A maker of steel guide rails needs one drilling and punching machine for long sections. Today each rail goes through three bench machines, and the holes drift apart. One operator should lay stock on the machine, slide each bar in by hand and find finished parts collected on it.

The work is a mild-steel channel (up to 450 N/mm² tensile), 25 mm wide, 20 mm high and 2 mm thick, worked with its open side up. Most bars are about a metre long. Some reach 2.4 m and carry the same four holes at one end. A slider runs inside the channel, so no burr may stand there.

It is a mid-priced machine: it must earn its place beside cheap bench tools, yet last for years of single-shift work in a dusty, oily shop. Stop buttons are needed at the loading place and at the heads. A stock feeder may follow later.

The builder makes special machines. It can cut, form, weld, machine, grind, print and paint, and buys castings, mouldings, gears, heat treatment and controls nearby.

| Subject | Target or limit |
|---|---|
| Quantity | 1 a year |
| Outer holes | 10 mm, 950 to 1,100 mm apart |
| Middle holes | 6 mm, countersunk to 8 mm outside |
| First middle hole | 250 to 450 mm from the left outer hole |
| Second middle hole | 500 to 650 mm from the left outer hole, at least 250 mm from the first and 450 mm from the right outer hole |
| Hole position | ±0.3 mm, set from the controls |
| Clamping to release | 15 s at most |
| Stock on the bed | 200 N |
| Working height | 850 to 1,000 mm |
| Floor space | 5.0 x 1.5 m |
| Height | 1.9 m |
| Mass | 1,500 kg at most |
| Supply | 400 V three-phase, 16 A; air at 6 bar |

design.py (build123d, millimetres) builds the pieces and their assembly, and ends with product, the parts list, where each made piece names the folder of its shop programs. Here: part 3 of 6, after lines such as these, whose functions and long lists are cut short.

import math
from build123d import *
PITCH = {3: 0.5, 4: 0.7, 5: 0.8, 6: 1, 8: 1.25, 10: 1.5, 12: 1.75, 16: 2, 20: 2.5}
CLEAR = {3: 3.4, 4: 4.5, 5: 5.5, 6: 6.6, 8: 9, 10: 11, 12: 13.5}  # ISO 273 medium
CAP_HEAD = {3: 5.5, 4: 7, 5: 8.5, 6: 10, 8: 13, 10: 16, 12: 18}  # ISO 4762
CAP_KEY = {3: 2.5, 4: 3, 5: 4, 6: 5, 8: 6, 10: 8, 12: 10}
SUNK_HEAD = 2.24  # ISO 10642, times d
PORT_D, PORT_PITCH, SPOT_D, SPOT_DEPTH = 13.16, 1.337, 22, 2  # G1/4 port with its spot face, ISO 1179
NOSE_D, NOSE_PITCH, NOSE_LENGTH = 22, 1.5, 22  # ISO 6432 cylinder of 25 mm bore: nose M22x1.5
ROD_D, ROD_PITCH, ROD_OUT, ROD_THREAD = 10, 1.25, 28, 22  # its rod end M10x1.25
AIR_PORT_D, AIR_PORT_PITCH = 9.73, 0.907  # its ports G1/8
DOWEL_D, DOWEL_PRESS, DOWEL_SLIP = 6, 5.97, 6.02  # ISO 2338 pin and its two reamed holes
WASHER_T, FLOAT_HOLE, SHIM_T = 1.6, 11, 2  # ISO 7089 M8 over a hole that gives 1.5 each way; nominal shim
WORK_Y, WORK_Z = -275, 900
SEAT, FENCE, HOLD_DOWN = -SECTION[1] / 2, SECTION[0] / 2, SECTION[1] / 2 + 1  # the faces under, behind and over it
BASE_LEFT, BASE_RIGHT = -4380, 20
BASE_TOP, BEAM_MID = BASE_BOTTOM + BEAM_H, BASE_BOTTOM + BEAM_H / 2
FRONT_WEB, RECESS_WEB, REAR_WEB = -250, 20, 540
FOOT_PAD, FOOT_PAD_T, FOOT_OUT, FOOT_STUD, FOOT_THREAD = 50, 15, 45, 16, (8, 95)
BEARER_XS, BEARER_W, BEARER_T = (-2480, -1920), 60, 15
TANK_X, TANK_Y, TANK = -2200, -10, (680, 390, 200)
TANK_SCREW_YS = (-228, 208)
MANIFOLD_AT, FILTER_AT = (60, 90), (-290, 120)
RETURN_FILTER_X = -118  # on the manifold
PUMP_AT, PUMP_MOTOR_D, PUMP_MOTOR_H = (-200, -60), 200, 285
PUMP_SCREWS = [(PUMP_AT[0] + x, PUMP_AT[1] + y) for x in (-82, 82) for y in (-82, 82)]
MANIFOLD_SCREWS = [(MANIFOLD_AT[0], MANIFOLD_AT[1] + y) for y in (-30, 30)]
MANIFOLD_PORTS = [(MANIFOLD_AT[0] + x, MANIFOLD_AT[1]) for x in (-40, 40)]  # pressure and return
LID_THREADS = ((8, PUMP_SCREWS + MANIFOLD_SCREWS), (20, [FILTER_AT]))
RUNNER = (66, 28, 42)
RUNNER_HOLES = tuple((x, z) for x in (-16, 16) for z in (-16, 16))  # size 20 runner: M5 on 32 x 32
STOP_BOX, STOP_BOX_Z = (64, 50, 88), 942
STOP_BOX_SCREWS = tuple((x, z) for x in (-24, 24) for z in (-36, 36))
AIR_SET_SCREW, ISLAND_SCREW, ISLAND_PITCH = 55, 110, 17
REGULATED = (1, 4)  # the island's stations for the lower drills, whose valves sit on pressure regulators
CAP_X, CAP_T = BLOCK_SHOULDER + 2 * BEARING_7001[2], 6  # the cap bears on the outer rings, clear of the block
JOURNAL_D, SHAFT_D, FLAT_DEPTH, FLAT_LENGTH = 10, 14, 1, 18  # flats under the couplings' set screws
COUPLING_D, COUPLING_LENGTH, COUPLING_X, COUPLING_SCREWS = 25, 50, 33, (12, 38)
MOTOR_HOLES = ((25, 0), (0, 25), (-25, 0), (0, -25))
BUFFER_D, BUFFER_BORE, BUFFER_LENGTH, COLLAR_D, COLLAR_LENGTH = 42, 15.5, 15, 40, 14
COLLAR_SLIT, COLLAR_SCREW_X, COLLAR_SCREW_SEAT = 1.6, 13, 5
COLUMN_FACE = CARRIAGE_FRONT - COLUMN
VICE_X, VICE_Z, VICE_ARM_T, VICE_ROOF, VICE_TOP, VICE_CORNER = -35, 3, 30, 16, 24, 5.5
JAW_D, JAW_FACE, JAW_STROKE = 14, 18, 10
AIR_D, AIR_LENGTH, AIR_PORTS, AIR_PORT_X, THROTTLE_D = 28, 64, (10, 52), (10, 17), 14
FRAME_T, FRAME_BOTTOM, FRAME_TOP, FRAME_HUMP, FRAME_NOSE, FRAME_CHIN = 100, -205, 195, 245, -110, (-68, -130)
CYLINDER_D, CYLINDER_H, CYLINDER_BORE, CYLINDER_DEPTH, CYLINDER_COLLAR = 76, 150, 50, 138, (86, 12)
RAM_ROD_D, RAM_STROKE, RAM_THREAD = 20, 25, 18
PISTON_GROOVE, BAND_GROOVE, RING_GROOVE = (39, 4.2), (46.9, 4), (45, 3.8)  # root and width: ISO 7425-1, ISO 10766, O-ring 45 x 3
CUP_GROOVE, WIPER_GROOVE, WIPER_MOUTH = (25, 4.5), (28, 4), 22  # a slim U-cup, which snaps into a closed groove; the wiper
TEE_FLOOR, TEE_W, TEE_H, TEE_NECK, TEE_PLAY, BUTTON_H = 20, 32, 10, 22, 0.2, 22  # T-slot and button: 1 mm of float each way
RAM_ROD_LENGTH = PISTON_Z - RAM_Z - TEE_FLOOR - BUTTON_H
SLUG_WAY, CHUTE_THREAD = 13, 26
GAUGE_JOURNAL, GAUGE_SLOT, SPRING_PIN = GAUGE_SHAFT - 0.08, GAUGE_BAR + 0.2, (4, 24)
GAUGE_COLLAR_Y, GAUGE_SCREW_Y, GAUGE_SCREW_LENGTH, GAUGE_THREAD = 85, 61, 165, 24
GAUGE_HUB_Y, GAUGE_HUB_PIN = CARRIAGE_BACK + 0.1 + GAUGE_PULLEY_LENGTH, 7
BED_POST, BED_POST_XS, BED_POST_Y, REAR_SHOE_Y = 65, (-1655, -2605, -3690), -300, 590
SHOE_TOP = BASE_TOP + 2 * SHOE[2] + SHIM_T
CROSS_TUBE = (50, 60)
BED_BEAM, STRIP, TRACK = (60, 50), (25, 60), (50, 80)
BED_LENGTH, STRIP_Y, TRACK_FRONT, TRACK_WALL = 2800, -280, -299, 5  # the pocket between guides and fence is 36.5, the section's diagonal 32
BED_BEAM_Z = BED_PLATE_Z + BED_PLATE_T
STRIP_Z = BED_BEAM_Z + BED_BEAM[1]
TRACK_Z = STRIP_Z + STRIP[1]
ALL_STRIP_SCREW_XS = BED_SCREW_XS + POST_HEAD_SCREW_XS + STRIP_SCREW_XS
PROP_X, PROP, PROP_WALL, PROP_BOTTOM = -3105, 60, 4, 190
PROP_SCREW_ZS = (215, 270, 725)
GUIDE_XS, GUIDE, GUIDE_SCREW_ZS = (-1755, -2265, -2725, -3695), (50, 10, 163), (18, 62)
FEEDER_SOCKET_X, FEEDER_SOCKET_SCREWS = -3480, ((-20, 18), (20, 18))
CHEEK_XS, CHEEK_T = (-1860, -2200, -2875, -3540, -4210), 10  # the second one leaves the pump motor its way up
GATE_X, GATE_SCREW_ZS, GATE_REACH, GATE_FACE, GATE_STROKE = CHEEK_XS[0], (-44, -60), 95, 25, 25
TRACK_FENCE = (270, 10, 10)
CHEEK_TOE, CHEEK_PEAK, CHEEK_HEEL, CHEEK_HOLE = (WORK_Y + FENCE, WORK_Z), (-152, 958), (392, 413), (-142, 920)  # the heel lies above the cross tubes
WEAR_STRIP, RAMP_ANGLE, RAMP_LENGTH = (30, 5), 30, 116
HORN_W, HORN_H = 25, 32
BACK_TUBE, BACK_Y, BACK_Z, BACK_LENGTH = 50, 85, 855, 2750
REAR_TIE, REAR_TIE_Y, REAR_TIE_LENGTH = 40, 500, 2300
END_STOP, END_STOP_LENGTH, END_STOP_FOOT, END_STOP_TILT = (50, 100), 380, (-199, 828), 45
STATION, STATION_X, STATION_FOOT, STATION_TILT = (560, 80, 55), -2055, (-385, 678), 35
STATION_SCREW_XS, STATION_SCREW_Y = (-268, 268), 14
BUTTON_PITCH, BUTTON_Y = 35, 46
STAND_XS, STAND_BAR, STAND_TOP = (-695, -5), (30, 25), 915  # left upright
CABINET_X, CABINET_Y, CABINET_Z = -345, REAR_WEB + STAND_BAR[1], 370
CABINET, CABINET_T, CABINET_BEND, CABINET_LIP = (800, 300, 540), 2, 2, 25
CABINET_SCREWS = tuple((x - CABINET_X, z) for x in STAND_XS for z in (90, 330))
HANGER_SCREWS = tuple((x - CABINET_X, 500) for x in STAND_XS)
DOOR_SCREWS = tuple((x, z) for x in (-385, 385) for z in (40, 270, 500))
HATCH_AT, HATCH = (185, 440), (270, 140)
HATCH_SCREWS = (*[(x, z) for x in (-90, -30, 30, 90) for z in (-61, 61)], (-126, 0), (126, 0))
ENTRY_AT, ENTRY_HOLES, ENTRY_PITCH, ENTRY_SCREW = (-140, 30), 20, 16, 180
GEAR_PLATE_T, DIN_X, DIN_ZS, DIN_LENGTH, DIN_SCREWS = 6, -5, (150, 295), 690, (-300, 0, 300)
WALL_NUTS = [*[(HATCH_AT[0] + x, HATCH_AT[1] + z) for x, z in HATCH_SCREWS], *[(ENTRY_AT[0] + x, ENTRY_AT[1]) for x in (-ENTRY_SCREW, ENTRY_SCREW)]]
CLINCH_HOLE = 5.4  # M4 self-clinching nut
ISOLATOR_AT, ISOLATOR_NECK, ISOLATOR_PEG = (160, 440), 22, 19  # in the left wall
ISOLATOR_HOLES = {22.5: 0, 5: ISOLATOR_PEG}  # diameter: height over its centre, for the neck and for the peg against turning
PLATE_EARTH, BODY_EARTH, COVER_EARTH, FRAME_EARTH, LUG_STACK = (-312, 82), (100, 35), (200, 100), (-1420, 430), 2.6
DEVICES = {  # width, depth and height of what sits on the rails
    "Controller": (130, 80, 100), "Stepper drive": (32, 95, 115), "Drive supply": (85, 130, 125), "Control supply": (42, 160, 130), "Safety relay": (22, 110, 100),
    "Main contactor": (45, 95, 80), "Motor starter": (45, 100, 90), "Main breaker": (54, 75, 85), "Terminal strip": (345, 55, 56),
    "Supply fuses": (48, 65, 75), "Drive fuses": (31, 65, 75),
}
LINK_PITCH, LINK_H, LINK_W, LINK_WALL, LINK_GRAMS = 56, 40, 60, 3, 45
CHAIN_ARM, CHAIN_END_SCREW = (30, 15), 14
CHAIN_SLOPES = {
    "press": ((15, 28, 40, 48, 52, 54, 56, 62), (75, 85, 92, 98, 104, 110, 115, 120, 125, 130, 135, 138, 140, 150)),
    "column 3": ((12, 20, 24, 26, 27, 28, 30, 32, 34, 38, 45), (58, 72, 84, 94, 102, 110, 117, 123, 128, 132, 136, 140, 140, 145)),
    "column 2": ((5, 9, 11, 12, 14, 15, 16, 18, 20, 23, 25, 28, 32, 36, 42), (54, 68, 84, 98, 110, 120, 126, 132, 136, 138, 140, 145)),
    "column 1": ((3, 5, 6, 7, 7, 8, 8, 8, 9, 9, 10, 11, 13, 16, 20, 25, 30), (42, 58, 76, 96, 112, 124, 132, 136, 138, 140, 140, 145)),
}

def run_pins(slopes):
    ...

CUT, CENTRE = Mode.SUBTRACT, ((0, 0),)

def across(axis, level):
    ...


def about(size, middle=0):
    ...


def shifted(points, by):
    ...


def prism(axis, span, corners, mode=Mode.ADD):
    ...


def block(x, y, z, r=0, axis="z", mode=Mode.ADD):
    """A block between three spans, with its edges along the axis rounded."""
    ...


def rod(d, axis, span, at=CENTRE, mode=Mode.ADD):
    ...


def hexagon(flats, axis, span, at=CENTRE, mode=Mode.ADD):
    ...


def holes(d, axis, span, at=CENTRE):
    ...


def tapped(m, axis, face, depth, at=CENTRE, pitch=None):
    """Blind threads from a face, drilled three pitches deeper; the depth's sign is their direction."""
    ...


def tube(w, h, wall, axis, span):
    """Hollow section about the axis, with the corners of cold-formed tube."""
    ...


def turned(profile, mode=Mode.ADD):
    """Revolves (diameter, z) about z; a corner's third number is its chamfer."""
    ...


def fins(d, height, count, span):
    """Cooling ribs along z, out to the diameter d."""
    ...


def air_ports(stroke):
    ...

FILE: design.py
def make_bed_beam():
    with BuildPart() as part:
        width, height = BED_BEAM
        block((0, BED_LENGTH), (-width, 0), (0, height))
        holes(CLEAR[8], "z", (0, height), [(x - BASE_LEFT, STRIP_Y - FRONT_WEB) for x in ALL_STRIP_SCREW_XS])
        tapped(8, "y", 0, -18, [(PROP_X - BASE_LEFT, PROP_SCREW_ZS[2] - BED_BEAM_Z)])
    return part.part


def make_guide_strip():
    with BuildPart() as part:
        block((0, BED_LENGTH), about(STRIP[0]), (0, STRIP[1]))
        tapped(8, "z", 0, 23, [(x - BASE_LEFT, 0) for x in ALL_STRIP_SCREW_XS])
    return part.part


def make_track():
    with BuildPart() as part:
        front, middle = (-TRACK[0] / 2, 0), TRACK[1] / 2
        tube(*TRACK, TRACK_WALL, "x", (0, BED_LENGTH))
        holes(5, "y", front, [(x - BASE_LEFT, z - middle) for x in GUIDE_XS for z in GUIDE_SCREW_ZS])
        holes(5, "y", front, shifted(FEEDER_SOCKET_SCREWS, (FEEDER_SOCKET_X - BASE_LEFT, -middle)))
        holes(5, "y", front, [(GATE_X - BASE_LEFT, WORK_Z + z - TRACK_Z - middle) for z in GATE_SCREW_ZS])
    return part.part


def make_track_fence():
    with BuildPart() as part:
        length, width, height = TRACK_FENCE
        block(about(length), (0, width), (0, height))
    return part.part


def make_prop_post():
    with BuildPart() as part:
        length = (0, STRIP_Z - PROP_BOTTOM)
        block(about(PROP), (0, PROP), length)
        block(about(PROP - 2 * PROP_WALL), (PROP_WALL, PROP), length, mode=CUT)
        holes(CLEAR[8], "y", (0, PROP_WALL), [(0, z - PROP_BOTTOM) for z in PROP_SCREW_ZS[:2]])
        holes(FLOAT_HOLE, "y", (0, PROP_WALL), [(0, PROP_SCREW_ZS[2] - PROP_BOTTOM)])
    return part.part


def make_stock_guide():
    with BuildPart() as part:
        width, thickness, height = GUIDE
        block(about(width), (-thickness, 0), (2, 2 + height))
        holes(CLEAR[5], "y", (-thickness, 0), [(0, z) for z in GUIDE_SCREW_ZS])
    return part.part


def make_feeder_socket():
    with BuildPart() as part:
        block(about(70), (-20, 0), (-34, 28), r=3, axis="y")
        block(about(70), (-5, 0), (-34, 1), mode=CUT)
        holes(CLEAR[5], "y", (-20, 0), FEEDER_SOCKET_SCREWS)
        holes(11, "y", (-20, -10), FEEDER_SOCKET_SCREWS)
    return part.part


def make_gate_block():
    """The gate pushes a bar that has come down the ramp across to the fence, and holds it there."""
    with BuildPart() as part:
        foot, upright = TRACK_FRONT - WORK_Y, NOSE_LENGTH - GATE_REACH
        prism("x", about(VICE_ARM_T), [(foot, -68), (foot, -20), (upright, -20, 8.5), (upright, 16), (-GATE_REACH, 16), (-GATE_REACH, -30), (foot - 10, -30, 8.5), (foot - 10, -68)])
        holes(NOSE_D, "y", (-GATE_REACH, upright))
        holes(CLEAR[5], "y", (foot - 10, foot), [(0, z) for z in GATE_SCREW_ZS])
    return part.part


def make_magazine_cheek():
    """Stock is laid on the short front ramp. Finished parts are tipped over the peak and slide down the long slope to the horn."""
    with BuildPart() as part:
        (heel_y, heel_z), track_back, end = CHEEK_HEEL, TRACK_FRONT + TRACK[0], REAR_SHOE_Y + 35
        toe = [CHEEK_TOE, (CHEEK_TOE[0], WORK_Z + SEAT), (track_back, WORK_Z + SEAT), (track_back, TRACK_Z + 10)]  # in line with the fence
        horn = [(end, heel_z + HORN_H, 5), (end - HORN_W, heel_z + HORN_H, 5), (end - HORN_W, heel_z)]
        rebate = [tuple(Vector(CHEEK_PEAK) + Vector(-RAMP_LENGTH, up).rotate(Axis.Z, RAMP_ANGLE))[:2] for up in (0, WEAR_STRIP[1])]
        corners = [*toe, (CHEEK_PEAK[0], TRACK_Z + 10), (heel_y - 72, SHOE_TOP), (end, SHOE_TOP), *horn, CHEEK_HEEL, CHEEK_PEAK, *rebate]
        prism("x", about(CHEEK_T), shifted(corners, (0, -SHOE_TOP)))
        holes(10, "x", about(CHEEK_T), shifted([CHEEK_HOLE], (0, -SHOE_TOP)))
    return part.part


def make_slope_strip():
    with BuildPart() as part:
        block(about(WEAR_STRIP[0]), (0, round(math.dist(CHEEK_PEAK, CHEEK_HEEL)) - 8), (0, WEAR_STRIP[1]))
    return part.part


def make_ramp_strip():
    with BuildPart() as part:
        block(about(WEAR_STRIP[0]), (-RAMP_LENGTH, 0), (0, WEAR_STRIP[1]))
    return part.part


def make_rear_tie():
    with BuildPart() as part:
        tube(REAR_TIE, REAR_TIE - 10, 3, "x", (0, REAR_TIE_LENGTH))
    return part.part


def make_back_post():
    with BuildPart() as part:
        tube(BACK_TUBE - 10, BACK_TUBE - 10, 3, "z", (0, BACK_Z - SHOE_TOP - CROSS_TUBE[1]))
        holes(7, "y", (0, BACK_TUBE), [(0, 60)])  # weld vent
    return part.part


def make_end_back_post():
    with BuildPart() as part:
        tube(BACK_TUBE - 10, BACK_TUBE - 10, 3, "z", (0, BACK_Z - SHOE_TOP))
        holes(7, "y", (0, BACK_TUBE), [(0, 60)])  # weld vent
    return part.part


def make_back_bar():
    with BuildPart() as part:
        tube(BACK_TUBE, BACK_TUBE, 3, "x", (0, BACK_LENGTH))
    return part.part


def make_back_strip():
    with BuildPart() as part:
        block((0, BACK_LENGTH), about(BACK_TUBE + 10), (0, WEAR_STRIP[1]))
    return part.part


def make_end_stop():
    with BuildPart() as part:
        tube(*END_STOP, 3, "z", (0, END_STOP_LENGTH))
    return part.part


def make_end_stop_cap():
    with BuildPart() as part:
        block(about(END_STOP[0] - 2), about(END_STOP[1] - 2), (0, 3), r=5)
    return part.part


# ================================================================ operator's controls
def make_station_box():
    with BuildPart() as part:
        length, width, height = STATION
        block(about(length), (0, width), (0, height), r=5)
        block(about(length - 40), (4, width - 4), (4, height - 4), mode=CUT)
        for x in (-length / 6, length / 6):  # seams between its three housings
            block(about(2, x), (0, width), (height - 1, height), mode=CUT)
            block(about(2, x), (0, 1), (0, height), mode=CUT)
        holes(22.5, "z", (height - 4, height), [((k - 7) * BUTTON_PITCH, BUTTON_Y) for k in range(15)])  # 22.5 mm control holes
        holes(CLEAR[4], "z", (0, height), [(x, STATION_SCREW_Y) for x in STATION_SCREW_XS])
        holes(9, "z", (4, height), [(x, STATION_SCREW_Y) for x in STATION_SCREW_XS])
    return part.part


def make_station_gland():
    with BuildPart() as part:
        cable_gland()
    return part.part


def make_black_button():
    with BuildPart() as part:
        button(12)
        block(about(6), about(26), (12, 24), r=2)
    return part.part


def make_blue_button():
    with BuildPart() as part:
        button(13)
    return part.part


def make_red_button():
    with BuildPart() as part:
        button(15)
    return part.part


def make_green_button():
    with BuildPart() as part:
        button(15)
    return part.part


def make_amber_lamp():
    with BuildPart() as part:
        button(18)
    return part.part


def make_blanking_plug():
    with BuildPart() as part:
        turned([(0, -6), (22.5, -6), (22.5, 0), (28, 0), (28, 3, 1), (0, 3)])
    return part.part


def make_station_stop_button():
    with BuildPart() as part:
        mushroom()
    return part.part


def make_stop_box():
    with BuildPart() as part:
        width, depth, height = STOP_BOX
        block(about(width), (-depth, 0), about(height), r=6, axis="y")
        fillet(part.edges().group_by(Axis.Y)[0], 2)
        with BuildSketch(across("y", 16 - depth)):  # seam of the lid
            Rectangle(width + 2, height + 2)
            RectangleRounded(width - 1.2, height - 1.2, 5.4, mode=CUT)
        extrude(amount=1, mode=CUT)
        block(about(36), (4 - depth, -4), about(height - 8), mode=CUT)
        holes(22.5, "y", (-depth, 4 - depth))
        holes(CLEAR[4], "y", (-depth, 0), STOP_BOX_SCREWS)
        holes(8, "y", (-depth, 6 - depth), STOP_BOX_SCREWS)
    return part.part


def make_stop_button():
    with BuildPart() as part:
        mushroom()
    return part.part


def make_stop_box_gland():
    with BuildPart() as part:
        cable_gland()
    return part.part


def button(height):
    turned([(0, -35), (22.5, -35), (22.5, 0), (29, 0), (29, 8, 1), (23, 8), (23, height, 1.5), (0, height)])


def mushroom():
    turned([(0, -35), (22.5, -35), (22.5, 0), (28, 0), (28, 8), (18, 8), (18, 14), (34, 14), (34, 20), (28, 24), (14, 26), (0, 26)])


def cable_gland():
    hexagon(20, "z", (0, 5))
    turned([(0, 5), (18, 5), (18, 20, 3), (0, 20)])


def make_motor_plug():
    with BuildPart() as part:
        block((0, 22), about(25), about(74), r=7)
        rod(15, "z", about(98), [(11, 0)])
        holes(CLEAR[4], "x", (0, 22), [(0, -22), (0, 22)])
        holes(8, "x", (7, 22), [(0, -22), (0, 22)])
    return part.part


def make_mains_plug():
    with BuildPart() as part:
        turned([(0, 0), (24, 0), (30, 30), (56, 50), (56, 105), (48, 105), (48, 135), (42, 135), (42, 108), (0, 108)])
    return part.part


# ================================================================ hydraulic pack and air supply
def make_oil_tank():
    with BuildPart() as part:
        length, width, height = TANK
        feet = [(x - TANK_X, y - TANK_Y) for x in BEARER_XS for y in TANK_SCREW_YS]
        block(about(length), about(width), (0, height), r=12)
        block(about(length + 10), about(width + 10), (height, height + 8), r=14)
        for x in BEARER_XS:
            block(about(50, x - TANK_X), about(width + 72), (0, 6))
        block(about(length - 6), about(width - 6), (6, height), r=9, mode=CUT)
        holes(CLEAR[8], "z", (0, 6), feet)
        holes(101, "z", (height, height + 8), [PUMP_AT])
        holes(30, "z", (height, height + 8), MANIFOLD_PORTS)
        for m, at in LID_THREADS:
            holes(m, "z", (height, height + 8), at)
    return part.part


def make_pump_motor():
    with BuildPart() as part:
        d, top = PUMP_MOTOR_D, PUMP_MOTOR_H
        pump = [(28.1, -62), (0, -62), (0, -195), (60, -195), (60, -160), (24, -160), (24, -130), (80, -130), (80, -50), (100, -16), (100, 0)]  # in the oil
        turned([*pump, (d + 54, 0), (d + 54, 14), (d - 30, 14), (d - 30, top - 75), (d, top - 75), (d, top, 18), (0, top), (0, top - 50), (28.1, top - 50),
                (28.1, top - 90), (91, top - 90), (91, 50), (28.1, 50)])
        fins(d, 9, 28, (14, top - 75))
        block((-d / 2 - 42, -d / 2 + 25), about(100), (50, 150), r=8, axis="x")  # terminal box
        holes(CLEAR[8], "z", (0, 14), shifted(PUMP_SCREWS, [-v for v in PUMP_AT]))
        holes(12, "x", (0, 60), [(0, -30)])  # drain of the bell housing
    return part.part


def make_pump_rotor():
    with BuildPart() as part:
        turned([(0, -60), (28, -60), (28, 50.1), (90, 50.1), (90, PUMP_MOTOR_H - 90.1), (28, PUMP_MOTOR_H - 90.1), (28, PUMP_MOTOR_H - 55), (0, PUMP_MOTOR_H - 55)])
    return part.part


def make_valve_manifold():
    with BuildPart() as part:
        block((RETURN_FILTER_X - 45, 75), about(90), (0, 50))
        rod(36, "y", (45, 105), [(RETURN_FILTER_X, 25)])  # unloading valve
        hexagon(19, "x", (RETURN_FILTER_X - 70, RETURN_FILTER_X - 45), [(20, 25)])  # thermostat
        holes(20, "z", (34, 50), [(RETURN_FILTER_X, 0)])
        for x in (-38, 38):  # a directional valve for each press
            block(about(46, x), about(70), (50, 92))
            rod(36, "y", about(190), [(x, 72)])
        hexagon(24, "x", (75, 115), [(0, 25)])  # relief valve
        holes(CLEAR[8], "z", (0, 50), shifted(MANIFOLD_SCREWS, [-v for v in MANIFOLD_AT]))
    return part.part


def make_oil_filter():
    with BuildPart() as part:
        turned([(0, -12), (20, -12), (20, 0), (80, 0), (80, 10), (60, 10), (60, 30), (72, 30), (72, 52, 6), (0, 52)])
    return part.part


def make_return_filter():
    with BuildPart() as part:
        turned([(0, -12), (20, -12, 1), (20, 0), (76, 0, 2), (76, 90, 8), (0, 90)])
    return part.part


def make_air_set():
    with BuildPart() as part:
        block(about(2 * AIR_SET_SCREW + 16), (0, 4), about(24))
        block(about(90), (4, 54), about(44), r=4)
        rod(36, "z", (-110, 60), [(-20, 30)])
        hexagon(14, "z", (-30, -22), [(28, 30)])
        rod(12, "z", (-55, -30), [(28, 30)])  # inlet: DN 7.2 coupling plug
        holes(7.2, "z", (-55, -22), [(28, 30)])
        holes(CLEAR[5], "y", (0, 4), [(-AIR_SET_SCREW, 0), (AIR_SET_SCREW, 0)])
    return part.part


def make_valve_island():
    with BuildPart() as part:
        block(about(2 * ISLAND_SCREW + 16), (0, 4), about(60))
        block(about(196), (4, 28), about(60))
        for k in range(11):
            block(about(ISLAND_PITCH - 2, (k - 5) * ISLAND_PITCH), (28, 92 if k in REGULATED else 62), about(72))
        holes(CLEAR[5], "y", (0, 4), [(-ISLAND_SCREW, 0), (ISLAND_SCREW, 0)])
    return part.part


# ================================================================ energy chains
def make_press_chain():
    with BuildPart() as part:
        chain_run(CHAIN_SLOPES["press"][0])
    return part.part


def make_press_chain_loop():
    with BuildPart() as part:
        chain_run(CHAIN_SLOPES["press"][1])
    return part.part


def make_column_1_chain():
    with BuildPart() as part:
        chain_run(CHAIN_SLOPES["column 1"][0])
    return part.part


def make_column_1_chain_loop():
    with BuildPart() as part:
        chain_run(CHAIN_SLOPES["column 1"][1])
    return part.part


def make_column_2_chain():
    with BuildPart() as part:
        chain_run(CHAIN_SLOPES["column 2"][0])
    return part.part


def make_column_2_chain_loop():
    with BuildPart() as part:
        chain_run(CHAIN_SLOPES["column 2"][1])
    return part.part


def make_column_3_chain():
    with BuildPart() as part:
        chain_run(CHAIN_SLOPES["column 3"][0])
    return part.part


def make_column_3_chain_loop():
    with BuildPart() as part:
        chain_run(CHAIN_SLOPES["column 3"][1])
    return part.part


def chain_run(slopes):
    """Links pinned end to end, from the origin on."""
    pins = run_pins(slopes)
    with Locations(*[Pos(x, 0, z) * Rot(Y=slope) for (x, z), slope in zip(pins, slopes)]):
        add(chain_link())
    for side in (-1, 1):
        rod(13, "y", (side * (LINK_W / 2 + 0.5), side * (LINK_W / 2 - LINK_WALL - 1)), pins[1:-1])


def chain_link():
    with BuildPart(mode=Mode.PRIVATE) as part:
        chain_cheeks()
        for side in (-1, 1):
            block(about(14, LINK_PITCH / 2), about(LINK_W), (side * LINK_H / 2, side * (LINK_H / 2 - LINK_WALL)))
    return part.part

def make_chain_end():
    with BuildPart() as part:
        foot = (-LINK_H / 2 - LINK_WALL, -LINK_H / 2 + 1)
        chain_cheeks()
        block(about(14, LINK_PITCH / 2), about(LINK_W), foot)
        holes(CLEAR[5], "z", foot, [(LINK_PITCH / 2, -CHAIN_END_SCREW), (LINK_PITCH / 2, CHAIN_END_SCREW)])
    return part.part


def chain_cheeks():
    """Outer cheeks with eyes at the origin, inner cheeks with pins one pitch on."""
    r, half = LINK_H / 2, LINK_W / 2
    for side in (-1, 1):
        outer, inner = (side * half, side * (half - LINK_WALL + 0.2)), (side * (half - LINK_WALL), side * (half - 2 * LINK_WALL))
        rod(LINK_H, "y", outer)
        block((0, LINK_PITCH - r - 0.5), outer, about(LINK_H))
        block((r + 0.5, LINK_PITCH - r - 0.5), (outer[0], inner[1]), about(LINK_H))
        block((r + 0.5, LINK_PITCH), inner, about(LINK_H))
        rod(LINK_H, "y", inner, [(LINK_PITCH, 0)])
        rod(11.8, "y", (outer[0], inner[0]), [(LINK_PITCH, 0)])
        holes(12, "y", outer)


# ================================================================ control cabinet: origin in the middle of its lower edge toward the machine
def make_stand_upright():
    with BuildPart() as part:
        block(about(STAND_BAR[0]), (-STAND_BAR[1], 0), (BASE_TOP - CABINET_Z, STAND_TOP - CABINET_Z))
        tapped(6, "y", 0, -15, [(0, z) for _, z in CABINET_SCREWS[:2] + HANGER_SCREWS[:1]])
    return part.part


def make_stand_top_rail():
    with BuildPart() as part:
        block((0, STAND_XS[1] - STAND_XS[0] - STAND_BAR[0]), (-10, 0), (-30, 0))
    return part.part


def make_stand_bottom_rail():
    with BuildPart() as part:
        block((0, STAND_XS[1] - STAND_XS[0] - STAND_BAR[0]), (-10, 0), (0, 65))
    return part.part


def make_stand_strip():
    with BuildPart() as part:
        block((-30, 0), (-6, 0), (0, HATCH_AT[1] - HATCH[1] / 2 - 4))
    return part.part


def make_stand_ear():
    with BuildPart() as part:
        block((0, 45), (-10, 0), (-30, 0))
    return part.part


def make_cabinet_body():
    with BuildPart() as part:
        width, depth, height = CABINET
        wall = (0, CABINET_T)
        block(about(width), (0, depth), (0, height), r=CABINET_BEND + CABINET_T)
        block(about(width - 2 * CABINET_T), (CABINET_T, depth - CABINET_T), (0, height), r=CABINET_BEND, mode=CUT)
        block(about(width - 2 * CABINET_LIP), (depth - CABINET_T, depth), (0, height), mode=CUT)
        block(about(HATCH[0] - 40, HATCH_AT[0]), wall, about(HATCH[1] - 40, HATCH_AT[1]), r=6, axis="y", mode=CUT)
        block(about(ENTRY_HOLES * ENTRY_PITCH + 10, ENTRY_AT[0]), wall, about(24, ENTRY_AT[1]), r=6, axis="y", mode=CUT)
        holes(CLEAR[6], "y", wall, CABINET_SCREWS + HANGER_SCREWS)
        holes(6, "y", wall, [BODY_EARTH])
        for d, up in ISOLATOR_HOLES.items():
            holes(d, "x", (-width / 2, CABINET_T - width / 2), shifted([ISOLATOR_AT], (0, up)))
        holes(CLINCH_HOLE, "y", wall, WALL_NUTS)
        holes(CLINCH_HOLE, "y", (depth - CABINET_T, depth), DOOR_SCREWS)
    return part.part


def make_cabinet_end():
    with BuildPart() as part:
        block(about(CABINET[0]), (0, CABINET[1]), (0, CABINET_T), r=CABINET_BEND + CABINET_T)
    return part.part


def make_cabinet_cover():
    with BuildPart() as part:
        block(about(CABINET[0] - 6), (0, CABINET_T), (0, CABINET[2]), r=4, axis="y")
        holes(CLEAR[4], "y", (0, CABINET_T), DOOR_SCREWS)
        holes(6, "y", (0, CABINET_T), [COVER_EARTH])
        for z in (50, 62, 74, 466, 478, 490):  # vents
            for x in (-130, 0, 130):
                block(about(110, x), (0, CABINET_T), about(5, z), r=2, axis="y", mode=CUT)
    return part.part


def make_cabinet_hatch():
    with BuildPart() as part:
        block(about(HATCH[0]), (-CABINET_T, 0), about(HATCH[1]), r=2, axis="y")
        holes(CLEAR[4], "y", (-CABINET_T, 0), HATCH_SCREWS)
    return part.part


def make_gear_plate():
    with BuildPart() as part:
        block((-368, 360), (0, GEAR_PLATE_T), (70, 362), r=4, axis="y")
        holes(CLEAR[6], "y", (0, GEAR_PLATE_T), CABINET_SCREWS)
        holes(4, "y", (0, GEAR_PLATE_T), [(x + DIN_X, z) for x in DIN_SCREWS for z in DIN_ZS])
        holes(6, "y", (0, GEAR_PLATE_T), [PLATE_EARTH])
    return part.part


def make_earth_lug():
    with BuildPart() as part:
        rod(13, "y", (0, LUG_STACK))
        block(about(6), (0, 6), (7, 16), r=2)
        block(about(6), (0, LUG_STACK), (0, 8))
        holes(CLEAR[6], "y", (0, LUG_STACK))
    return part.part


def make_cable_entry():
    with BuildPart() as part:
        block(about(2 * ENTRY_SCREW + 20), (-8, 0), about(40), r=5, axis="y")
        holes(13, "y", (-8, 0), [((k - (ENTRY_HOLES - 1) / 2) * ENTRY_PITCH, 0) for k in range(ENTRY_HOLES)])
        holes(CLEAR[4], "y", (-8, 0), [(-ENTRY_SCREW, 0), (ENTRY_SCREW, 0)])
    return part.part


def make_din_rail():
    with BuildPart() as part:
        block(about(DIN_LENGTH), (0, 7.5), about(27))
        block(about(DIN_LENGTH), (6.5, 7.5), about(35))
        block(about(DIN_LENGTH), (1, 7.5), about(25), mode=CUT)
        holes(CLEAR[4], "y", (0, 1), [(x, 0) for x in DIN_SCREWS])
    return part.part


def make_controller():
    with BuildPart() as part:
        rail_device("Controller")
    return part.part


def make_stepper_drive():
    with BuildPart() as part:
        rail_device("Stepper drive")
    return part.part


def make_drive_supply():
    with BuildPart() as part:
        rail_device("Drive supply")
    return part.part


def make_control_supply():
    with BuildPart() as part:
        rail_device("Control supply")
    return part.part


def make_safety_relay():
    with BuildPart() as part:
        rail_device("Safety relay")
    return part.part


def make_main_contactor():
    with BuildPart() as part:
        rail_device("Main contactor")
    return part.part


def make_motor_starter():
    with BuildPart() as part:
        rail_device("Motor starter")
    return part.part


def make_main_breaker():
    with BuildPart() as part:
        rail_device("Main breaker")
    return part.part


def make_supply_fuses():
    with BuildPart() as part:
        rail_device("Supply fuses")
    return part.part


def make_drive_fuses():
    with BuildPart() as part:
        rail_device("Drive fuses")
    return part.part


def make_terminal_strip():
    with BuildPart() as part:
        rail_device("Terminal strip")
    return part.part


def make_isolator_body():
    with BuildPart() as part:
        block(about(50), about(50), (-CABINET_T - 55, -CABINET_T), r=4)
        rod(ISOLATOR_NECK, "z", (-CABINET_T, 10))
        rod(4.7, "z", (-CABINET_T, -0.2), [(ISOLATOR_PEG, 0)])
    return part.part


def make_isolator_handle():
    with BuildPart() as part:
        block(about(64), about(64), (0, 14), r=6)
        rod(50, "z", (14, 22))
        block(about(54), about(12), (22, 38), r=3)
        holes(ISOLATOR_NECK, "z", (0, 10))
        holes(7, "y", about(12), [(16, 30)])  # for a padlock
    return part.part


def rail_device(name):
    """A housing that clips over a 35 mm top-hat rail"""
    width, depth, height = DEVICES[name]
    block(about(width), (3, depth - 15), about(height))
    block(about(width), (3, depth), about(height - 24))
    block(about(width), (0, 7.5), about(27.4), mode=CUT)
    block(about(width), (6.5, 7.5), about(35), mode=CUT)


# ================================================================ standard parts
def make_lock_nut():
    with BuildPart() as part:
        hexagon(19, "z", (0, 8))
        turned([(12, 0), (16, 0), (16, 1), (19, 1), (21.6, 2), (21.6, 7), (19, 8), (12, 8)], Mode.INTERSECT)
    return part.part


def make_clinch_nut():
    with BuildPart() as part:
        turned([(4, -0.9), (CLINCH_HOLE, -0.9), (CLINCH_HOLE, 0), (7.9, 0), (7.9, 2), (4, 2)])
    return part.part


def make_earth_stud():
    """A self-clinching stud: its ribbed head is pressed flush into the sheet's far face and isn't drawn"""
    with BuildPart() as part:
        turned([(0, 0), (6, 0), (6, 15, 0.6), (0, 15)])
    return part.part


def make_earth_nut():
    with BuildPart() as part:
        hexagon(10, "z", (0, 5.2))
        turned([(6, 0), (10, 0), (11.5, 0.6), (11.5, 4.6), (10, 5.2), (6, 5.2)], Mode.INTERSECT)
    return part.part


def make_foot_nut():
    with BuildPart() as part:
        hexagon(24, "z", (0, 14.8))
        turned([(16, 0), (24, 0), (27.7, 1.5), (27.7, 13.3), (24, 14.8), (16, 14.8)], Mode.INTERSECT)
    return part.part


def make_washer():
    with BuildPart() as part:
        turned([(8.4, 0), (16, 0), (16, WASHER_T), (8.4, WASHER_T)])
    return part.part


def make_port_seal():
    with BuildPart() as part:
        turned([(13.7, 0), (20.6, 0), (20.6, SPOT_DEPTH), (13.7, SPOT_DEPTH)])
    return part.part


def make_piston_seal():
    with BuildPart() as part:
        root, half = PISTON_GROOVE[0], PISTON_GROOVE[1] / 2 - 0.3
        turned([(root, -half), (CYLINDER_BORE + 1.4, -half, 1), (CYLINDER_BORE + 1.4, half, 1), (root, half)])
    return part.part


def make_rod_seal():
    """A U-cup, its lips toward the oil."""
    with BuildPart() as part:
        root, half = CUP_GROOVE[0], CUP_GROOVE[1] / 2 - 0.3
        turned([(RAM_ROD_D, -half), (root, -half), (root + 0.6, half), (root - 2, half), ((root + RAM_ROD_D) / 2, 0), (RAM_ROD_D + 2, half), (RAM_ROD_D - 0.7, half)])
    return part.part


def make_rod_wiper():
    with BuildPart() as part:
        root, half = WIPER_GROOVE[0], WIPER_GROOVE[1] / 2 - 0.1
        turned([(RAM_ROD_D - 0.6, -half - 2), (WIPER_MOUTH - 0.4, -half - 2), (WIPER_MOUTH - 0.4, -half), (root, -half), (root, half), (WIPER_MOUTH, half)])
    return part.part


def make_gland_seal():
    with BuildPart() as part:
        Torus(24, 1.5)
    return part.part


def make_guide_band():
    with BuildPart() as part:
        root, half = BAND_GROOVE[0], BAND_GROOVE[1] / 2 - 0.05
        turned([(root, -half), (CYLINDER_BORE - 0.06, -half), (CYLINDER_BORE - 0.06, half), (root, half)])
    return part.part


def make_gauge_stop_pin():
    with BuildPart() as part:
        dowel(20)
    return part.part


def make_punch_dowel():
    with BuildPart() as part:
        dowel(24)
    return part.part


def make_stripper_dowel():
    with BuildPart() as part:
        dowel(30)
    return part.part


def dowel(length):
    turned([(0, 0), (DOWEL_D, 0, 0.6), (DOWEL_D, length, 0.6), (0, length)])


def make_spring_pin():
    with BuildPart() as part:
        d, length = SPRING_PIN
        turned([(d - 1.6, -length / 2), (d + 0.04, -length / 2, 0.4), (d + 0.04, length / 2, 0.4), (d - 1.6, length / 2)])
        block((0, d), about(0.4), about(length), mode=CUT)
    return part.part


def make_cap_screw(m, length):
    with BuildPart() as part:
        turned([(0, -length), (m, -length, min(0.12 * m, 0.6)), (m, 0), (CAP_HEAD[m], 0), (CAP_HEAD[m], m, 0.09 * m), (0, m)])
        hexagon(CAP_KEY[m], "z", (0.45 * m, m), mode=CUT)
    return part.part


def make_sunk_screw(m, length):
    with BuildPart() as part:
        turned([(0, -length), (m, -length, 0.1 * m), (m, (1 - SUNK_HEAD) * m / 2), (SUNK_HEAD * m, 0), (0, 0)])
        hexagon(CAP_KEY[m] - 2, "z", (-0.44 * m, 0), mode=CUT)
    return part.part


def make_button_screw(m, length):
    with BuildPart() as part:
        turned([(0, -length), (m, -length, 0.12 * m), (m, 0), (1.9 * m, 0), (1.9 * m, 0.08 * m), (1.72 * m, 0.22 * m), (0.78 * m, 0.55 * m), (0, 0.55 * m)])
        hexagon(0.62 * m, "z", (0.22 * m, m), mode=CUT)
    return part.part


def make_set_screw(m, length):
    with BuildPart() as part:
        turned([(0, -length), (m, -length, 0.6), (m, 0), (0, 0)])
        hexagon(m / 2, "z", (-0.39 * length, 0), mode=CUT)
    return part.part


# ================================================================ list of pieces
GREEN, ORANGE, BLACK, GREY, GROUND = "#55745f paint", "#ee4d1c paint", "blackened steel", "#423e45 steel", "#8d8792 steel"
STEEL, BRIGHT, SILVER, ZINC = "steel", "polished steel", "aluminium", "zinc steel"
BALL_SCREW = "ball screw 16 x 5 with flanged nut and machined ends"
STEPPER = "round-frame hybrid stepper motor 1.3 Nm, 48 V 3 A, tapped face, with encoder"
THRUST_BEARING = "angular-contact ball bearing 7001, one of a preloaded back-to-back pair"
TAIL_BEARING = "sealed ball bearing 6000, clearance C3"
GEARED_STEPPER = "stepper motor 48 V 3 A with encoder and 3:1 planetary gearbox"
IDLER = "toothed idler T5, 20 teeth, 22 wide, with ball bearings on an M8 stud"
AIR_CYLINDER = "double-acting round air cylinder 25 x 10, ISO 6432 nose and rod, 6 bar"
GATE_CYLINDER = "double-acting round air cylinder 25 x 25, ISO 6432 nose and rod, 6 bar"
DRILL = "self-feed drill unit: motor 400 V 0.37 kW, belt reducer 1.5:1, air cylinder 50 x 80 with its valve, damper, depth stop and switches, collet and tool"
MISTER = "mist lubricator with oil reservoir, solenoid valve 24 V and jointed nozzle"
BLOWER = "jointed blow-off nozzle with M8 stud and push-in inlet"
BUTTON_STATION = "push-button station, 15 ways, 24 V"
STOP_STATION = "emergency stop station, two break contacts, 24 V"
ISOLATOR = "main isolator switch 3-pole 400 V 25 A, lockable handle, for a 22.5 mm hole"
PUMP_SET = "motor 400 V 2.2 kW with immersed gear pump 150 bar, 7 L/min"
CHAIN = "energy chain 60 x 40 with end brackets"


def made(material, finish, threads=None):
    return {"material": material, "finish": finish, **({"threads": threads} if threads else {})}


def bought(name, finish, grams, threads=None, **more):
    return {"bought": name, "finish": finish, "grams": grams, **({"threads": threads} if threads else {}), **more}


def male(d, pitch, start, end):
    return {"male": True, "d": d, "pitch": pitch, "from": [0, 0, start], "to": [0, 0, end]}


def female(m, start, end):
    return {"male": False, "d": m, "pitch": PITCH[m], "from": list(start), "to": list(end)}


def cylinder_threads(stroke):
    ports = [{"male": False, "d": AIR_PORT_D, "pitch": AIR_PORT_PITCH, "from": [AIR_PORT_X[1], 0, z], "to": [AIR_PORT_X[0], 0, z]} for z in air_ports(stroke)]
    return [male(NOSE_D, NOSE_PITCH, 0, -NOSE_LENGTH), *ports]


pieces = {
    "Front beam": made("mild steel S235", GREEN),
    "Recess beam": made("mild steel S235", GREEN),
    "Rear beam": made("mild steel S235", GREEN),
    "Step beam": made("mild steel S235", GREEN),
    "End beam": made("mild steel S235", GREEN),
    "Cross beam": made("mild steel S235", GREEN),
    "Stiffener": made("mild steel S235", GREEN),
    "Cross stiffener": made("mild steel S235", GREEN),
    "Lifting lug": made("mild steel S235", GREEN),
    "Foot pad": made("mild steel S235", GREEN),
    "Skid pad": made("mild steel S235", GREEN),
    "Levelling foot": bought("levelling foot M16 with hexagon top, 60 mm steel base", ZINC, 320, [male(FOOT_STUD, PITCH[FOOT_STUD], *FOOT_THREAD)]),
    "Tank bearer": made("mild steel S235", GREEN),
    "Chain tray": made("mild steel S235", GREEN),
    "Right post": made("mild steel S235", GREEN),
    "Left post": made("mild steel S235", GREEN),
    "Post foot": made("mild steel S235", GREEN),
    "Top beam": made("mild steel S235", GREEN),
    "Beam cap": made("mild steel S235", GREEN),
    "Backplate": made("mild steel S235", GREEN),
    "Rail seat": made("mild steel S235", GREEN),
    "Top rail seat": made("mild steel S235", GREEN),
    "Block pad": made("mild steel S235", GREEN),
    "Seat gusset": made("mild steel S235", GREEN),
    "Lower press pad": made("mild steel S235", GREEN),
    "Upper press pad": made("mild steel S235", GREEN),
    "Plug plate": made("mild steel S235", GREEN),
    "Chip apron": made("rubber NBR", "#252c38 rubber"),
    "Apron strip": made("mild steel S235", BLACK),
    "Profile rail": bought("profile guide rail size 20 x 1120", "#77747a steel", 2350),
    "Runner block": bought("ball runner block size 20, 21 kN, with wipers", STEEL, 300, [female(5, (x, -RUNNER[1], z), (x, 8 - RUNNER[1], z)) for x, z in RUNNER_HOLES]),
    "Ball screw": bought(BALL_SCREW, STEEL, 1150, [male(12, 1, CAP_X, CAP_X + 9)]),
    "Ball nut": bought(BALL_SCREW, STEEL, 190),
    "Nut bracket": made("mild steel S235", BLACK),
    "Bearing block": made("mild steel S235", BLACK),
    "Bearing cap": made("mild steel S235", BLACK),
    "Tail block": made("mild steel S235", BLACK),
    "Motor bracket": made("mild steel S235", BLACK),
    "Thrust inner ring": bought(THRUST_BEARING, STEEL, 7),
    "Thrust outer ring": bought(THRUST_BEARING, STEEL, 15),
    "Tail inner ring": bought(TAIL_BEARING, STEEL, 6),
    "Tail outer ring": bought(TAIL_BEARING, STEEL, 13),
    "Coupling": bought("flexible shaft coupling 25 x 50, bores 10 and 14, 5 Nm, takes 2 degrees", "#ee4d1c plastic", 95,
                       [female(5, (0, COUPLING_D / 2, z), (0, d / 2, z)) for z, d in zip(COUPLING_SCREWS, (JOURNAL_D, SHAFT_D))]),
    "Press drive shaft": made("steel C45", BRIGHT),
    "Column 1 drive shaft": made("steel C45", BRIGHT),
    "Column 2 drive shaft": made("steel C45", BRIGHT),
    "Column 3 drive shaft": made("steel C45", BRIGHT),
    "Buffer": bought("polyurethane buffer ring 42 x 15.5 x 15", "#e8491d plastic", 21, material="TPU"),
    "Stop collar": bought("slit clamping collar 16 x 40 x 14", BLACK, 105,
                          [female(5, (COLLAR_SCREW_X, -COLLAR_SLIT / 2, COLLAR_LENGTH / 2), (COLLAR_SCREW_X, -15, COLLAR_LENGTH / 2))]),
    "Setting grip": made("aluminium 6061-T6", ORANGE),
    "Stepper case": bought(STEPPER, "black paint", 900, [female(4, (x, y, 0), (x, y, 10)) for x, y in MOTOR_HOLES]),
    "Stepper band": bought(STEPPER, "aluminium", 5),
    "Stepper rotor": bought(STEPPER, STEEL, 380),
    "Encoder": bought(STEPPER, "black plastic", 60),
    "Home switch": bought("flat inductive switch 24 V, 5 mm range", "yellow plastic", 12),
    "Limit switch": bought("flat inductive limit switch 24 V, normally closed, 5 mm range", "black plastic", 12),
    "Press limit switch": bought("inductive limit switch 24 V on its arm, normally closed, 5 mm range", "#3c3c46 plastic", 30),
    "Gap switch": bought("flat inductive anti-collision switch 24 V, normally closed, 4 mm range", "black plastic", 20),
    "Carriage bumper": bought("polyurethane bumper 12 x 8, 95 Shore A, on an M5 steel stud", "#e8491d plastic", 4, [male(5, PITCH[5], 0, -8)]),
    "Drill column": made("mild steel S235", GREEN),
    "Mist column": made("mild steel S235", GREEN),
    "Steady column": made("mild steel S235", GREEN),
    "Grommet": bought("open rubber grommet for a 30 mm hole in a 6 mm wall", "black rubber", 4, material="rubber EPDM"),
    "Mouth grommet": bought("open rubber grommet for the end of a 100 x 6 square tube", "black rubber", 12, material="rubber EPDM"),
    "Foot plate": made("mild steel S235", GREEN),
    "Low foot plate": made("mild steel S235", GREEN),
    "Head plate": made("mild steel S235", GREEN),
    "Long head plate": made("mild steel S235", GREEN),
    "Press chain arm": made("mild steel S235", GROUND),
    "Column 1 chain arm": made("mild steel S235", GREEN),
    "Column 2 chain arm": made("mild steel S235", GREEN),
    "Column 3 chain arm": made("mild steel S235", GREEN),
    "Drill pad": made("mild steel S235", GREEN),
    "Drill clamp": made("aluminium 6061-T6", SILVER),
    "Drill clamp cap": made("aluminium 6061-T6", SILVER),
    "Vice foot": made("mild steel S235", BLACK),
    "Vice shim": made("steel DC01", BLACK),
    "Vice arm": made("mild steel S235", GREY),
    "Air cylinder": bought(AIR_CYLINDER, "aluminium", 170, cylinder_threads(JAW_STROKE)),
    "Gate cylinder": bought(GATE_CYLINDER, "aluminium", 180, cylinder_threads(GATE_STROKE)),
    "Air piston": bought(AIR_CYLINDER, "chrome", 65, [male(ROD_D, ROD_PITCH, -ROD_OUT, -ROD_OUT - ROD_THREAD)]),
    "Gate piston": bought(GATE_CYLINDER, "chrome", 75, [male(ROD_D, ROD_PITCH, -ROD_OUT, -ROD_OUT - ROD_THREAD)]),
    "Throttle": bought("one-way throttle G1/8 with push-in fitting", "brass", 18, [male(AIR_PORT_D, AIR_PORT_PITCH, 0, -5)]),
    "Short jaw": made("steel C45", BRIGHT),
    "Long jaw": made("steel C45", BRIGHT),
    "Gate jaw": made("steel C45", BRIGHT),
    "Steady pad": made("steel C45", BRIGHT),
    "Steady rib": made("mild steel S235", BLACK),
    "Steady block": made("mild steel S235", GREY),
    "Steady shelf": made("mild steel S235", GREEN),
    "Probe shelf": made("mild steel S235", GREEN),
    "Part probe": bought("optical part probe M12x1, 24 V", "chrome", 70, [male(12, 1, 0, -30)]),
    "Solenoid valve": bought("5/2 solenoid valve G1/8, 24 V 2 W", "#d3d0dc paint", 210),
    "Junction box": bought("sensor junction box, 4 ports", "black plastic", 160),
    "Probe amplifier": bought("probe amplifier 24 V on its bracket", "#9a9aa4 plastic", 120),
    "Mist valve": bought(MISTER, "aluminium", 160),
    "Mist coil": bought(MISTER, "black plastic", 110),
    "Mist nozzle": bought(MISTER, "#2347b5 plastic", 20),
    "Mist tip": bought(MISTER, "#f0692a plastic", 3),
    "Air nozzle": bought(BLOWER, "#2347b5 plastic", 22, [{**male(8, PITCH[8], 0, 0), "from": [0, COLUMN_FACE, 0], "to": [0, COLUMN_FACE + 8, 0]}]),
    "Air nozzle tip": bought(BLOWER, "#f0692a plastic", 3),
    "Pressure switch": bought("air pressure switch 24 V", "#30384c plastic", 60),
    "Sensor arm": made("mild steel S235", GREEN),
    "Sensor arm foot": made("mild steel S235", GREEN),
    "Fibre sensor": bought("three-beam fibre sensor head 24 V, 120 mm range, on its bracket", "#85808a steel", 140),
    "Drill barrel": bought(DRILL, "black paint", 1700),
    "Drill wiper collar": bought(DRILL, "brass", 100),
    "Drill nose tube": bought(DRILL, "chrome", 330),
    "Drill nose ring": bought(DRILL, "aluminium", 35),
    "Drill housing": bought(DRILL, "#b4b0b8 paint", 1900),
    "Drill belt cover": bought(DRILL, "black plastic", 130),
    "Drill switch cover": bought(DRILL, "black plastic", 15),
    "Drill motor": bought(DRILL, "black paint", 3700),
    "Drill rotor": bought(DRILL, STEEL, 1700),
    "Drill belt": bought(DRILL, "black rubber", 15, material="rubber CR"),
    "Drill spline shaft": bought(DRILL, STEEL, 450),
    "Drill quill": bought(DRILL, "chrome", 1100),
    "Drill bearing": bought(DRILL, STEEL, 12),
    "Drill spindle": bought(DRILL, STEEL, 480),
    "Drill bit": bought(DRILL, STEEL, 9),
    "Drill countersink": bought(DRILL, STEEL, 30),
    "Drill damper": bought(DRILL, "black paint", 260),
    "Drill damper rod": bought(DRILL, "chrome", 15),
    "Drill depth rod": bought(DRILL, "brass", 60),
    "Drill crosshead": bought(DRILL, "black paint", 100),
    "Drill stop nut": bought(DRILL, BLACK, 5),
    "Drill silencer": bought(DRILL, "brass", 18),
    "Press frame": made("structural steel S355", GREY, [female(20, (0, 0, FRAME_BOTTOM), (0, 0, FRAME_BOTTOM + CHUTE_THREAD + 4))]),
    "Press carriage": made("mild steel S235", GROUND),
    "Fixed press plate": made("mild steel S235", GREY),
    "Tie pillar": made("steel C45", BRIGHT),
    "Cylinder flange": made("structural steel S355", GREEN),
    "Cylinder barrel": made("structural steel S355", GREEN),
    "Gland": made("phosphor bronze", "bronze"),
    "Piston": made("cast iron", STEEL, [female(12, (0, 0, 0), (0, 0, RAM_THREAD + 3))]),
    "Ram rod": made("steel C45", "chrome", [male(12, 1.75, -4, -RAM_THREAD), male(12, 1.75, RAM_ROD_LENGTH + 4, RAM_ROD_LENGTH + RAM_THREAD)]),
    "Ram button": made("steel C45", BRIGHT, [female(12, (0, 0, BUTTON_H), (0, 0, TEE_PLAY))]),
    "Ram block": made("steel C45", BLACK),
    "Ram flag": made("mild steel S235", BLACK),
    "Guide bush": made("phosphor bronze", "bronze"),
    "Punch plate": made("steel C45", GROUND),
    "Punch": made("tool steel O1", STEEL),
    "Die": made("tool steel O1", STEEL),
    "Die block": made("steel C45", GREY),
    "Die stop": made("mild steel S235", BLACK),
    "Guide pillar": bought("die-set guide pillar 16 x 160, hardened and ground, ISO 9182", "chrome", 250),
    "Stripper": made("steel C45", BLACK),
    "Ram switch": bought("twin optical ram switch 24 V, two set distances to 80 mm", "#e6a416 plastic", 20),
    "Nose plate": made("mild steel S235", BLACK),
    "Slug chute": made("aluminium 6061-T6", "#1e1e22 aluminium", [male(20, 2.5, 5, CHUTE_THREAD)]),
    "Gauge bar": made("brass C360", "brass", [female(10, (0, GAUGE_COLLAR_Y, 0), (0, GAUGE_COLLAR_Y - GAUGE_THREAD - 3, 0))]),
    "Gauge guide": made("mild steel S235", BLACK),
    "Gauge switch": bought("small flat inductive home switch 24 V, 3 mm range", "black plastic", 8),
    "Gauge screw": made("steel C45", BRIGHT, [male(10, 1.5, 0, GAUGE_THREAD - 3)]),
    "Gauge collar": made("free-cutting steel 11SMnPb30", BLACK),
    "Gauge bush": made("phosphor bronze", "bronze"),
    "Gauge pulley": bought("timing pulley T5, 20 teeth, bore 12, hub tapped and cross-drilled", "aluminium", 45, [female(5, (0, -12, GAUGE_HUB_PIN), (0, -6, GAUGE_HUB_PIN))]),
    "Upper gauge belt": bought("timing belt 10 T5 / 350", "black rubber", 8, material="rubber CR"),
    "Lower gauge belt": bought("timing belt 10 T5 / 460", "black rubber", 11, material="rubber CR"),
    "Idler wheel": bought(IDLER, "aluminium", 50),
    "Idler stud": bought(IDLER, STEEL, 22, [male(8, PITCH[8], 0, -10)]),
    "Belt guard": made("PA12", "black plastic"),
    "Gauge motor": bought(GEARED_STEPPER, "black paint", 2100, [female(4, (x, y, 0), (x, y, 10)) for x, y in MOTOR_HOLES]),
    "Gauge motor shaft": bought(GEARED_STEPPER, STEEL, 200),
    "Gauge motor end": bought(GEARED_STEPPER, "aluminium", 110),
    "Gauge encoder": bought(GEARED_STEPPER, "#3c3c46 plastic", 50),
    "Hose end": bought("hydraulic hose end G1/4 with swivel nut and ferrule", ZINC, 130, [male(PORT_D, PORT_PITCH, 0, -12)]),
    "Post pad": made("mild steel S235", GREEN),
    "Post shoe": made("mild steel S235", GREEN),
    "Shoe shim": made("steel DC01", BLACK),
    "Bed post": made("mild steel S235", GREEN),
    "Cross tube": made("mild steel S235", GREEN),
    "Bed plate": made("mild steel S235", GREY),
    "Post head": made("mild steel S235", GREEN),
    "Station bracket": made("mild steel S235", GREEN),
    "Bed beam": made("aluminium 6061-T6", SILVER),
    "Guide strip": made("mild steel S235", GROUND),
    "Track": made("mild steel S235", GREEN),
    "Track fence": made("mild steel S235", GREEN),
    "Prop post": made("aluminium 6063-T6", SILVER),
    "Stock guide": made("aluminium 6061-T6", SILVER),
    "Feeder socket": bought("four-way socket block 24 V for the signals of a stock feeder", "#b9b9c4 plastic", 90),
    "Gate block": made("mild steel S235", ZINC),
    "Magazine cheek": made("mild steel S235", GREEN),
    "Slope strip": made("stainless steel 304", "#e4e2e6 steel"),
    "Ramp strip": made("stainless steel 304", "#e4e2e6 steel"),
    "Rear tie": made("stainless steel 304", "#e4e2e6 steel"),
    "Back post": made("mild steel S235", GREEN),
    "End back post": made("mild steel S235", GREEN),
    "Back bar": made("mild steel S235", "#2c3a31 paint"),
    "Back strip": made("stainless steel 304", "#e4e2e6 steel"),
    "End stop": made("mild steel S235", GREEN),
    "End stop cap": made("mild steel S235", GREEN),
    "Station box": bought(BUTTON_STATION, "#cbc8da plastic", 1300),
    "Station gland": bought(BUTTON_STATION, "black plastic", 12),
    "Black button": bought(BUTTON_STATION, "black plastic", 40),
    "Blue button": bought(BUTTON_STATION, "#3d56a8 plastic", 35),
    "Red button": bought(BUTTON_STATION, "#d8322a plastic", 35),
    "Green button": bought(BUTTON_STATION, "#17532f plastic", 35),
    "Amber lamp": bought(BUTTON_STATION, "#f2641e plastic", 30),
    "Blanking plug": bought(BUTTON_STATION, "#dedbe6 plastic", 6),
    "Station stop button": bought(BUTTON_STATION, "#e2403c plastic", 60),
    "Stop box": bought(STOP_STATION, "#eceaf0 plastic", 150),
    "Stop button": bought(STOP_STATION, "#e2403c plastic", 60),
    "Stop box gland": bought(STOP_STATION, "black plastic", 12),
    "Motor plug": bought("keyed 12-pole plug and socket, 5 A", "white plastic", 70),
    "Mains plug": bought("five-pin plug 400 V 16 A with earth and cord grip", "#e8641e plastic", 220),
    "Oil tank": bought("hydraulic tank 40 L with lid", "#1b2940 paint", 38000, [female(m, (*at, TANK[2] + 8), (*at, TANK[2])) for m, ats in LID_THREADS for at in ats]),
    "Pump motor": bought(PUMP_SET, "black paint", 20000),
    "Pump rotor": bought(PUMP_SET, STEEL, 7000),
    "Valve manifold": bought("manifold with relief valve 150 bar, normally open unloading valve, 60 C thermostat and two 4/3 valves 24 V with pilot checks, wired to one plug",
                             "#2a2c33 paint", 12000, [{**female(20, (RETURN_FILTER_X, 0, 50), (RETURN_FILTER_X, 0, 34)), "pitch": 1.5}]),
    "Oil filter": bought("filler and breather filter M20", "chrome", 500, [male(20, PITCH[20], 0, -12)]),
    "Return filter": bought("spin-on return filter, 10 micron, 20 L/min, M20x1.5", "black paint", 450, [male(20, 1.5, 0, -12)]),
    "Air set": bought("air filter, regulator and dump valve G1/4, 24 V, with coupling plug for the shop's air", "#8c9096 paint", 900),
    "Valve island": bought("valve island 24 V: six 5/2 valves, four 3/2 valves, two of them on lockable pressure regulators, one twin 3/2 valve, sixteen sensor inputs, "
                           "an output for the dump valve", "#8c9096 paint", 1900),
    "Press chain": bought(CHAIN, "black plastic", LINK_GRAMS * len(CHAIN_SLOPES["press"][0])),
    "Press chain loop": bought(CHAIN, "black plastic", LINK_GRAMS * len(CHAIN_SLOPES["press"][1])),
    "Column 1 chain": bought(CHAIN, "black plastic", LINK_GRAMS * len(CHAIN_SLOPES["column 1"][0])),
    "Column 1 chain loop": bought(CHAIN, "black plastic", LINK_GRAMS * len(CHAIN_SLOPES["column 1"][1])),
    "Column 2 chain": bought(CHAIN, "black plastic", LINK_GRAMS * len(CHAIN_SLOPES["column 2"][0])),
    "Column 2 chain loop": bought(CHAIN, "black plastic", LINK_GRAMS * len(CHAIN_SLOPES["column 2"][1])),
    "Column 3 chain": bought(CHAIN, "black plastic", LINK_GRAMS * len(CHAIN_SLOPES["column 3"][0])),
    "Column 3 chain loop": bought(CHAIN, "black plastic", LINK_GRAMS * len(CHAIN_SLOPES["column 3"][1])),
    "Chain end": bought(CHAIN, "black plastic", 45),
    "Stand upright": made("mild steel S235", GREEN),
    "Stand top rail": made("mild steel S235", GREEN),
    "Stand bottom rail": made("mild steel S235", GREEN),
    "Stand strip": made("mild steel S235", GREEN),
    "Stand ear": made("mild steel S235", GREEN),
    "Cabinet body": made("steel DC01", "#c4bfc6 paint"),
    "Cabinet end": made("steel DC01", "#c4bfc6 paint"),
    "Cabinet cover": made("steel DC01", "#c4bfc6 paint"),
    "Cabinet hatch": made("steel DC01", "#cfd0de paint"),
    "Gear plate": made("aluminium 5052-H32", SILVER),
    "Earth lug": bought("earth ring lug M6 with toothed lock washer", "brass", 4),
    "Cable entry": bought("cable entry frame with 20 strain-relief grommets", "black plastic", 160),
    "DIN rail": bought("top-hat rail 35 x 7.5 x 690, EN 60715", ZINC, 220),
    "Controller": bought("PLC 24 V, 64 inputs, 32 outputs, 5 pulse axes, rail clip", "#4a4f58 plastic", 700),
    "Stepper drive": bought("closed-loop stepper drive 48 V 5 A, rail clip", "black plastic", 320),
    "Drive supply": bought("power supply 400 V to 48 V 20 A, rail clip", "aluminium", 1900),
    "Control supply": bought("power supply 400 V to 24 V 10 A, rail clip", "aluminium", 900),
    "Safety relay": bought("two-channel safety relay 24 V, rail clip", "yellow plastic", 200),
    "Main contactor": bought("contactor 400 V 25 A, coil 24 V, rail clip", "#8c9096 plastic", 420),
    "Motor starter": bought("motor starter 400 V with overload trip, to 3 kW, rail clip", "#8c9096 plastic", 550),
    "Main breaker": bought("isolating circuit breaker 3-pole 400 V 16 A, rail clip", "white plastic", 380),
    "Supply fuses": bought("six fuse terminals 500 V with 4 A fuses, rail clip", "#8c9096 plastic", 130),
    "Drive fuses": bought("five fuse terminals 60 V with 5 A fuses, rail clip", "#8c9096 plastic", 80),
    "Terminal strip": bought("terminal strip with earth terminals, 400 V 24 A, rail clip; fused terminals for the outgoing control lines", "#8c9096 plastic", 600),
    "Isolator body": bought(ISOLATOR, "#8c9096 plastic", 130),
    "Isolator handle": bought(ISOLATOR, "#d8322a plastic", 50),
    "Lock nut": bought("self-locking spindle nut M12x1", BLACK, 11, [{**female(12, (0, 0, 0), (0, 0, 8)), "pitch": 1}]),
    "Clinch nut": {"bought": "CLINCH M4"},
    "Earth stud": {"bought": "STUD M6x15"},
    "Earth nut": {"bought": "ISO4032 M6"},
    "Foot nut": {"bought": "ISO4032 M16"},
    "Washer": {"bought": "ISO7089 M8"},
    "Port seal": bought("bonded sealing washer G1/4, steel with NBR lip", ZINC, 3),
    "Piston seal": bought("double-acting polyurethane piston seal 50 x 39 x 4.2 with NBR energiser, 400 bar", "#2347b5 plastic", 4, material="TPU"),
    "Rod seal": bought("polyurethane U-cup rod seal 20 x 25 x 4, 400 bar", "#2347b5 plastic", 2, material="TPU"),
    "Rod wiper": bought("polyurethane rod wiper 20 x 28 x 4", "#2347b5 plastic", 1, material="TPU"),
    "Gland seal": {"bought": "ORING 45x3", "material": "rubber NBR"},
    "Guide band": bought("PTFE-bronze guide tape 3.9 x 1.55, cut for a 50 mm bore", "#6b4a2f plastic", 3, material="PTFE", flexible=True),
    "Gauge stop pin": {"bought": "ISO2338 6x20"},
    "Punch dowel": {"bought": "ISO2338 6x24"},
    "Stripper dowel": {"bought": "ISO2338 6x30"},
    "Spring pin": bought("slotted spring pin 4 x 24, ISO 8752, 11 kN in double shear", BLACK, 1.5),
}

# ================================================================ layout and order of assembly
LEFT, RIGHT, FRONT, REAR, BELOW, ABOVE = (-1, 0, 0), (1, 0, 0), (0, -1, 0), (0, 1, 0), (0, 0, -1), (0, 0, 1)
SCREW_STANDARD = {"Cap": "ISO4762", "Sunk": "ISO10642", "Button": "ISO7380", "Set": "ISO4026"}
# Set screws, the rods' and jaws' threads and all screws on the carriages go in with medium threadlocker, which is not listed as a join
places, bodies = {}, {"frame": []}
order, joins, joints, stops, loops, couples, followers, drives, tools, flows, cables = [], [], [], [], [], [], [], [], [], [], []


def numbers(vector):
    return [round(v, 4) + 0.0 for v in vector]
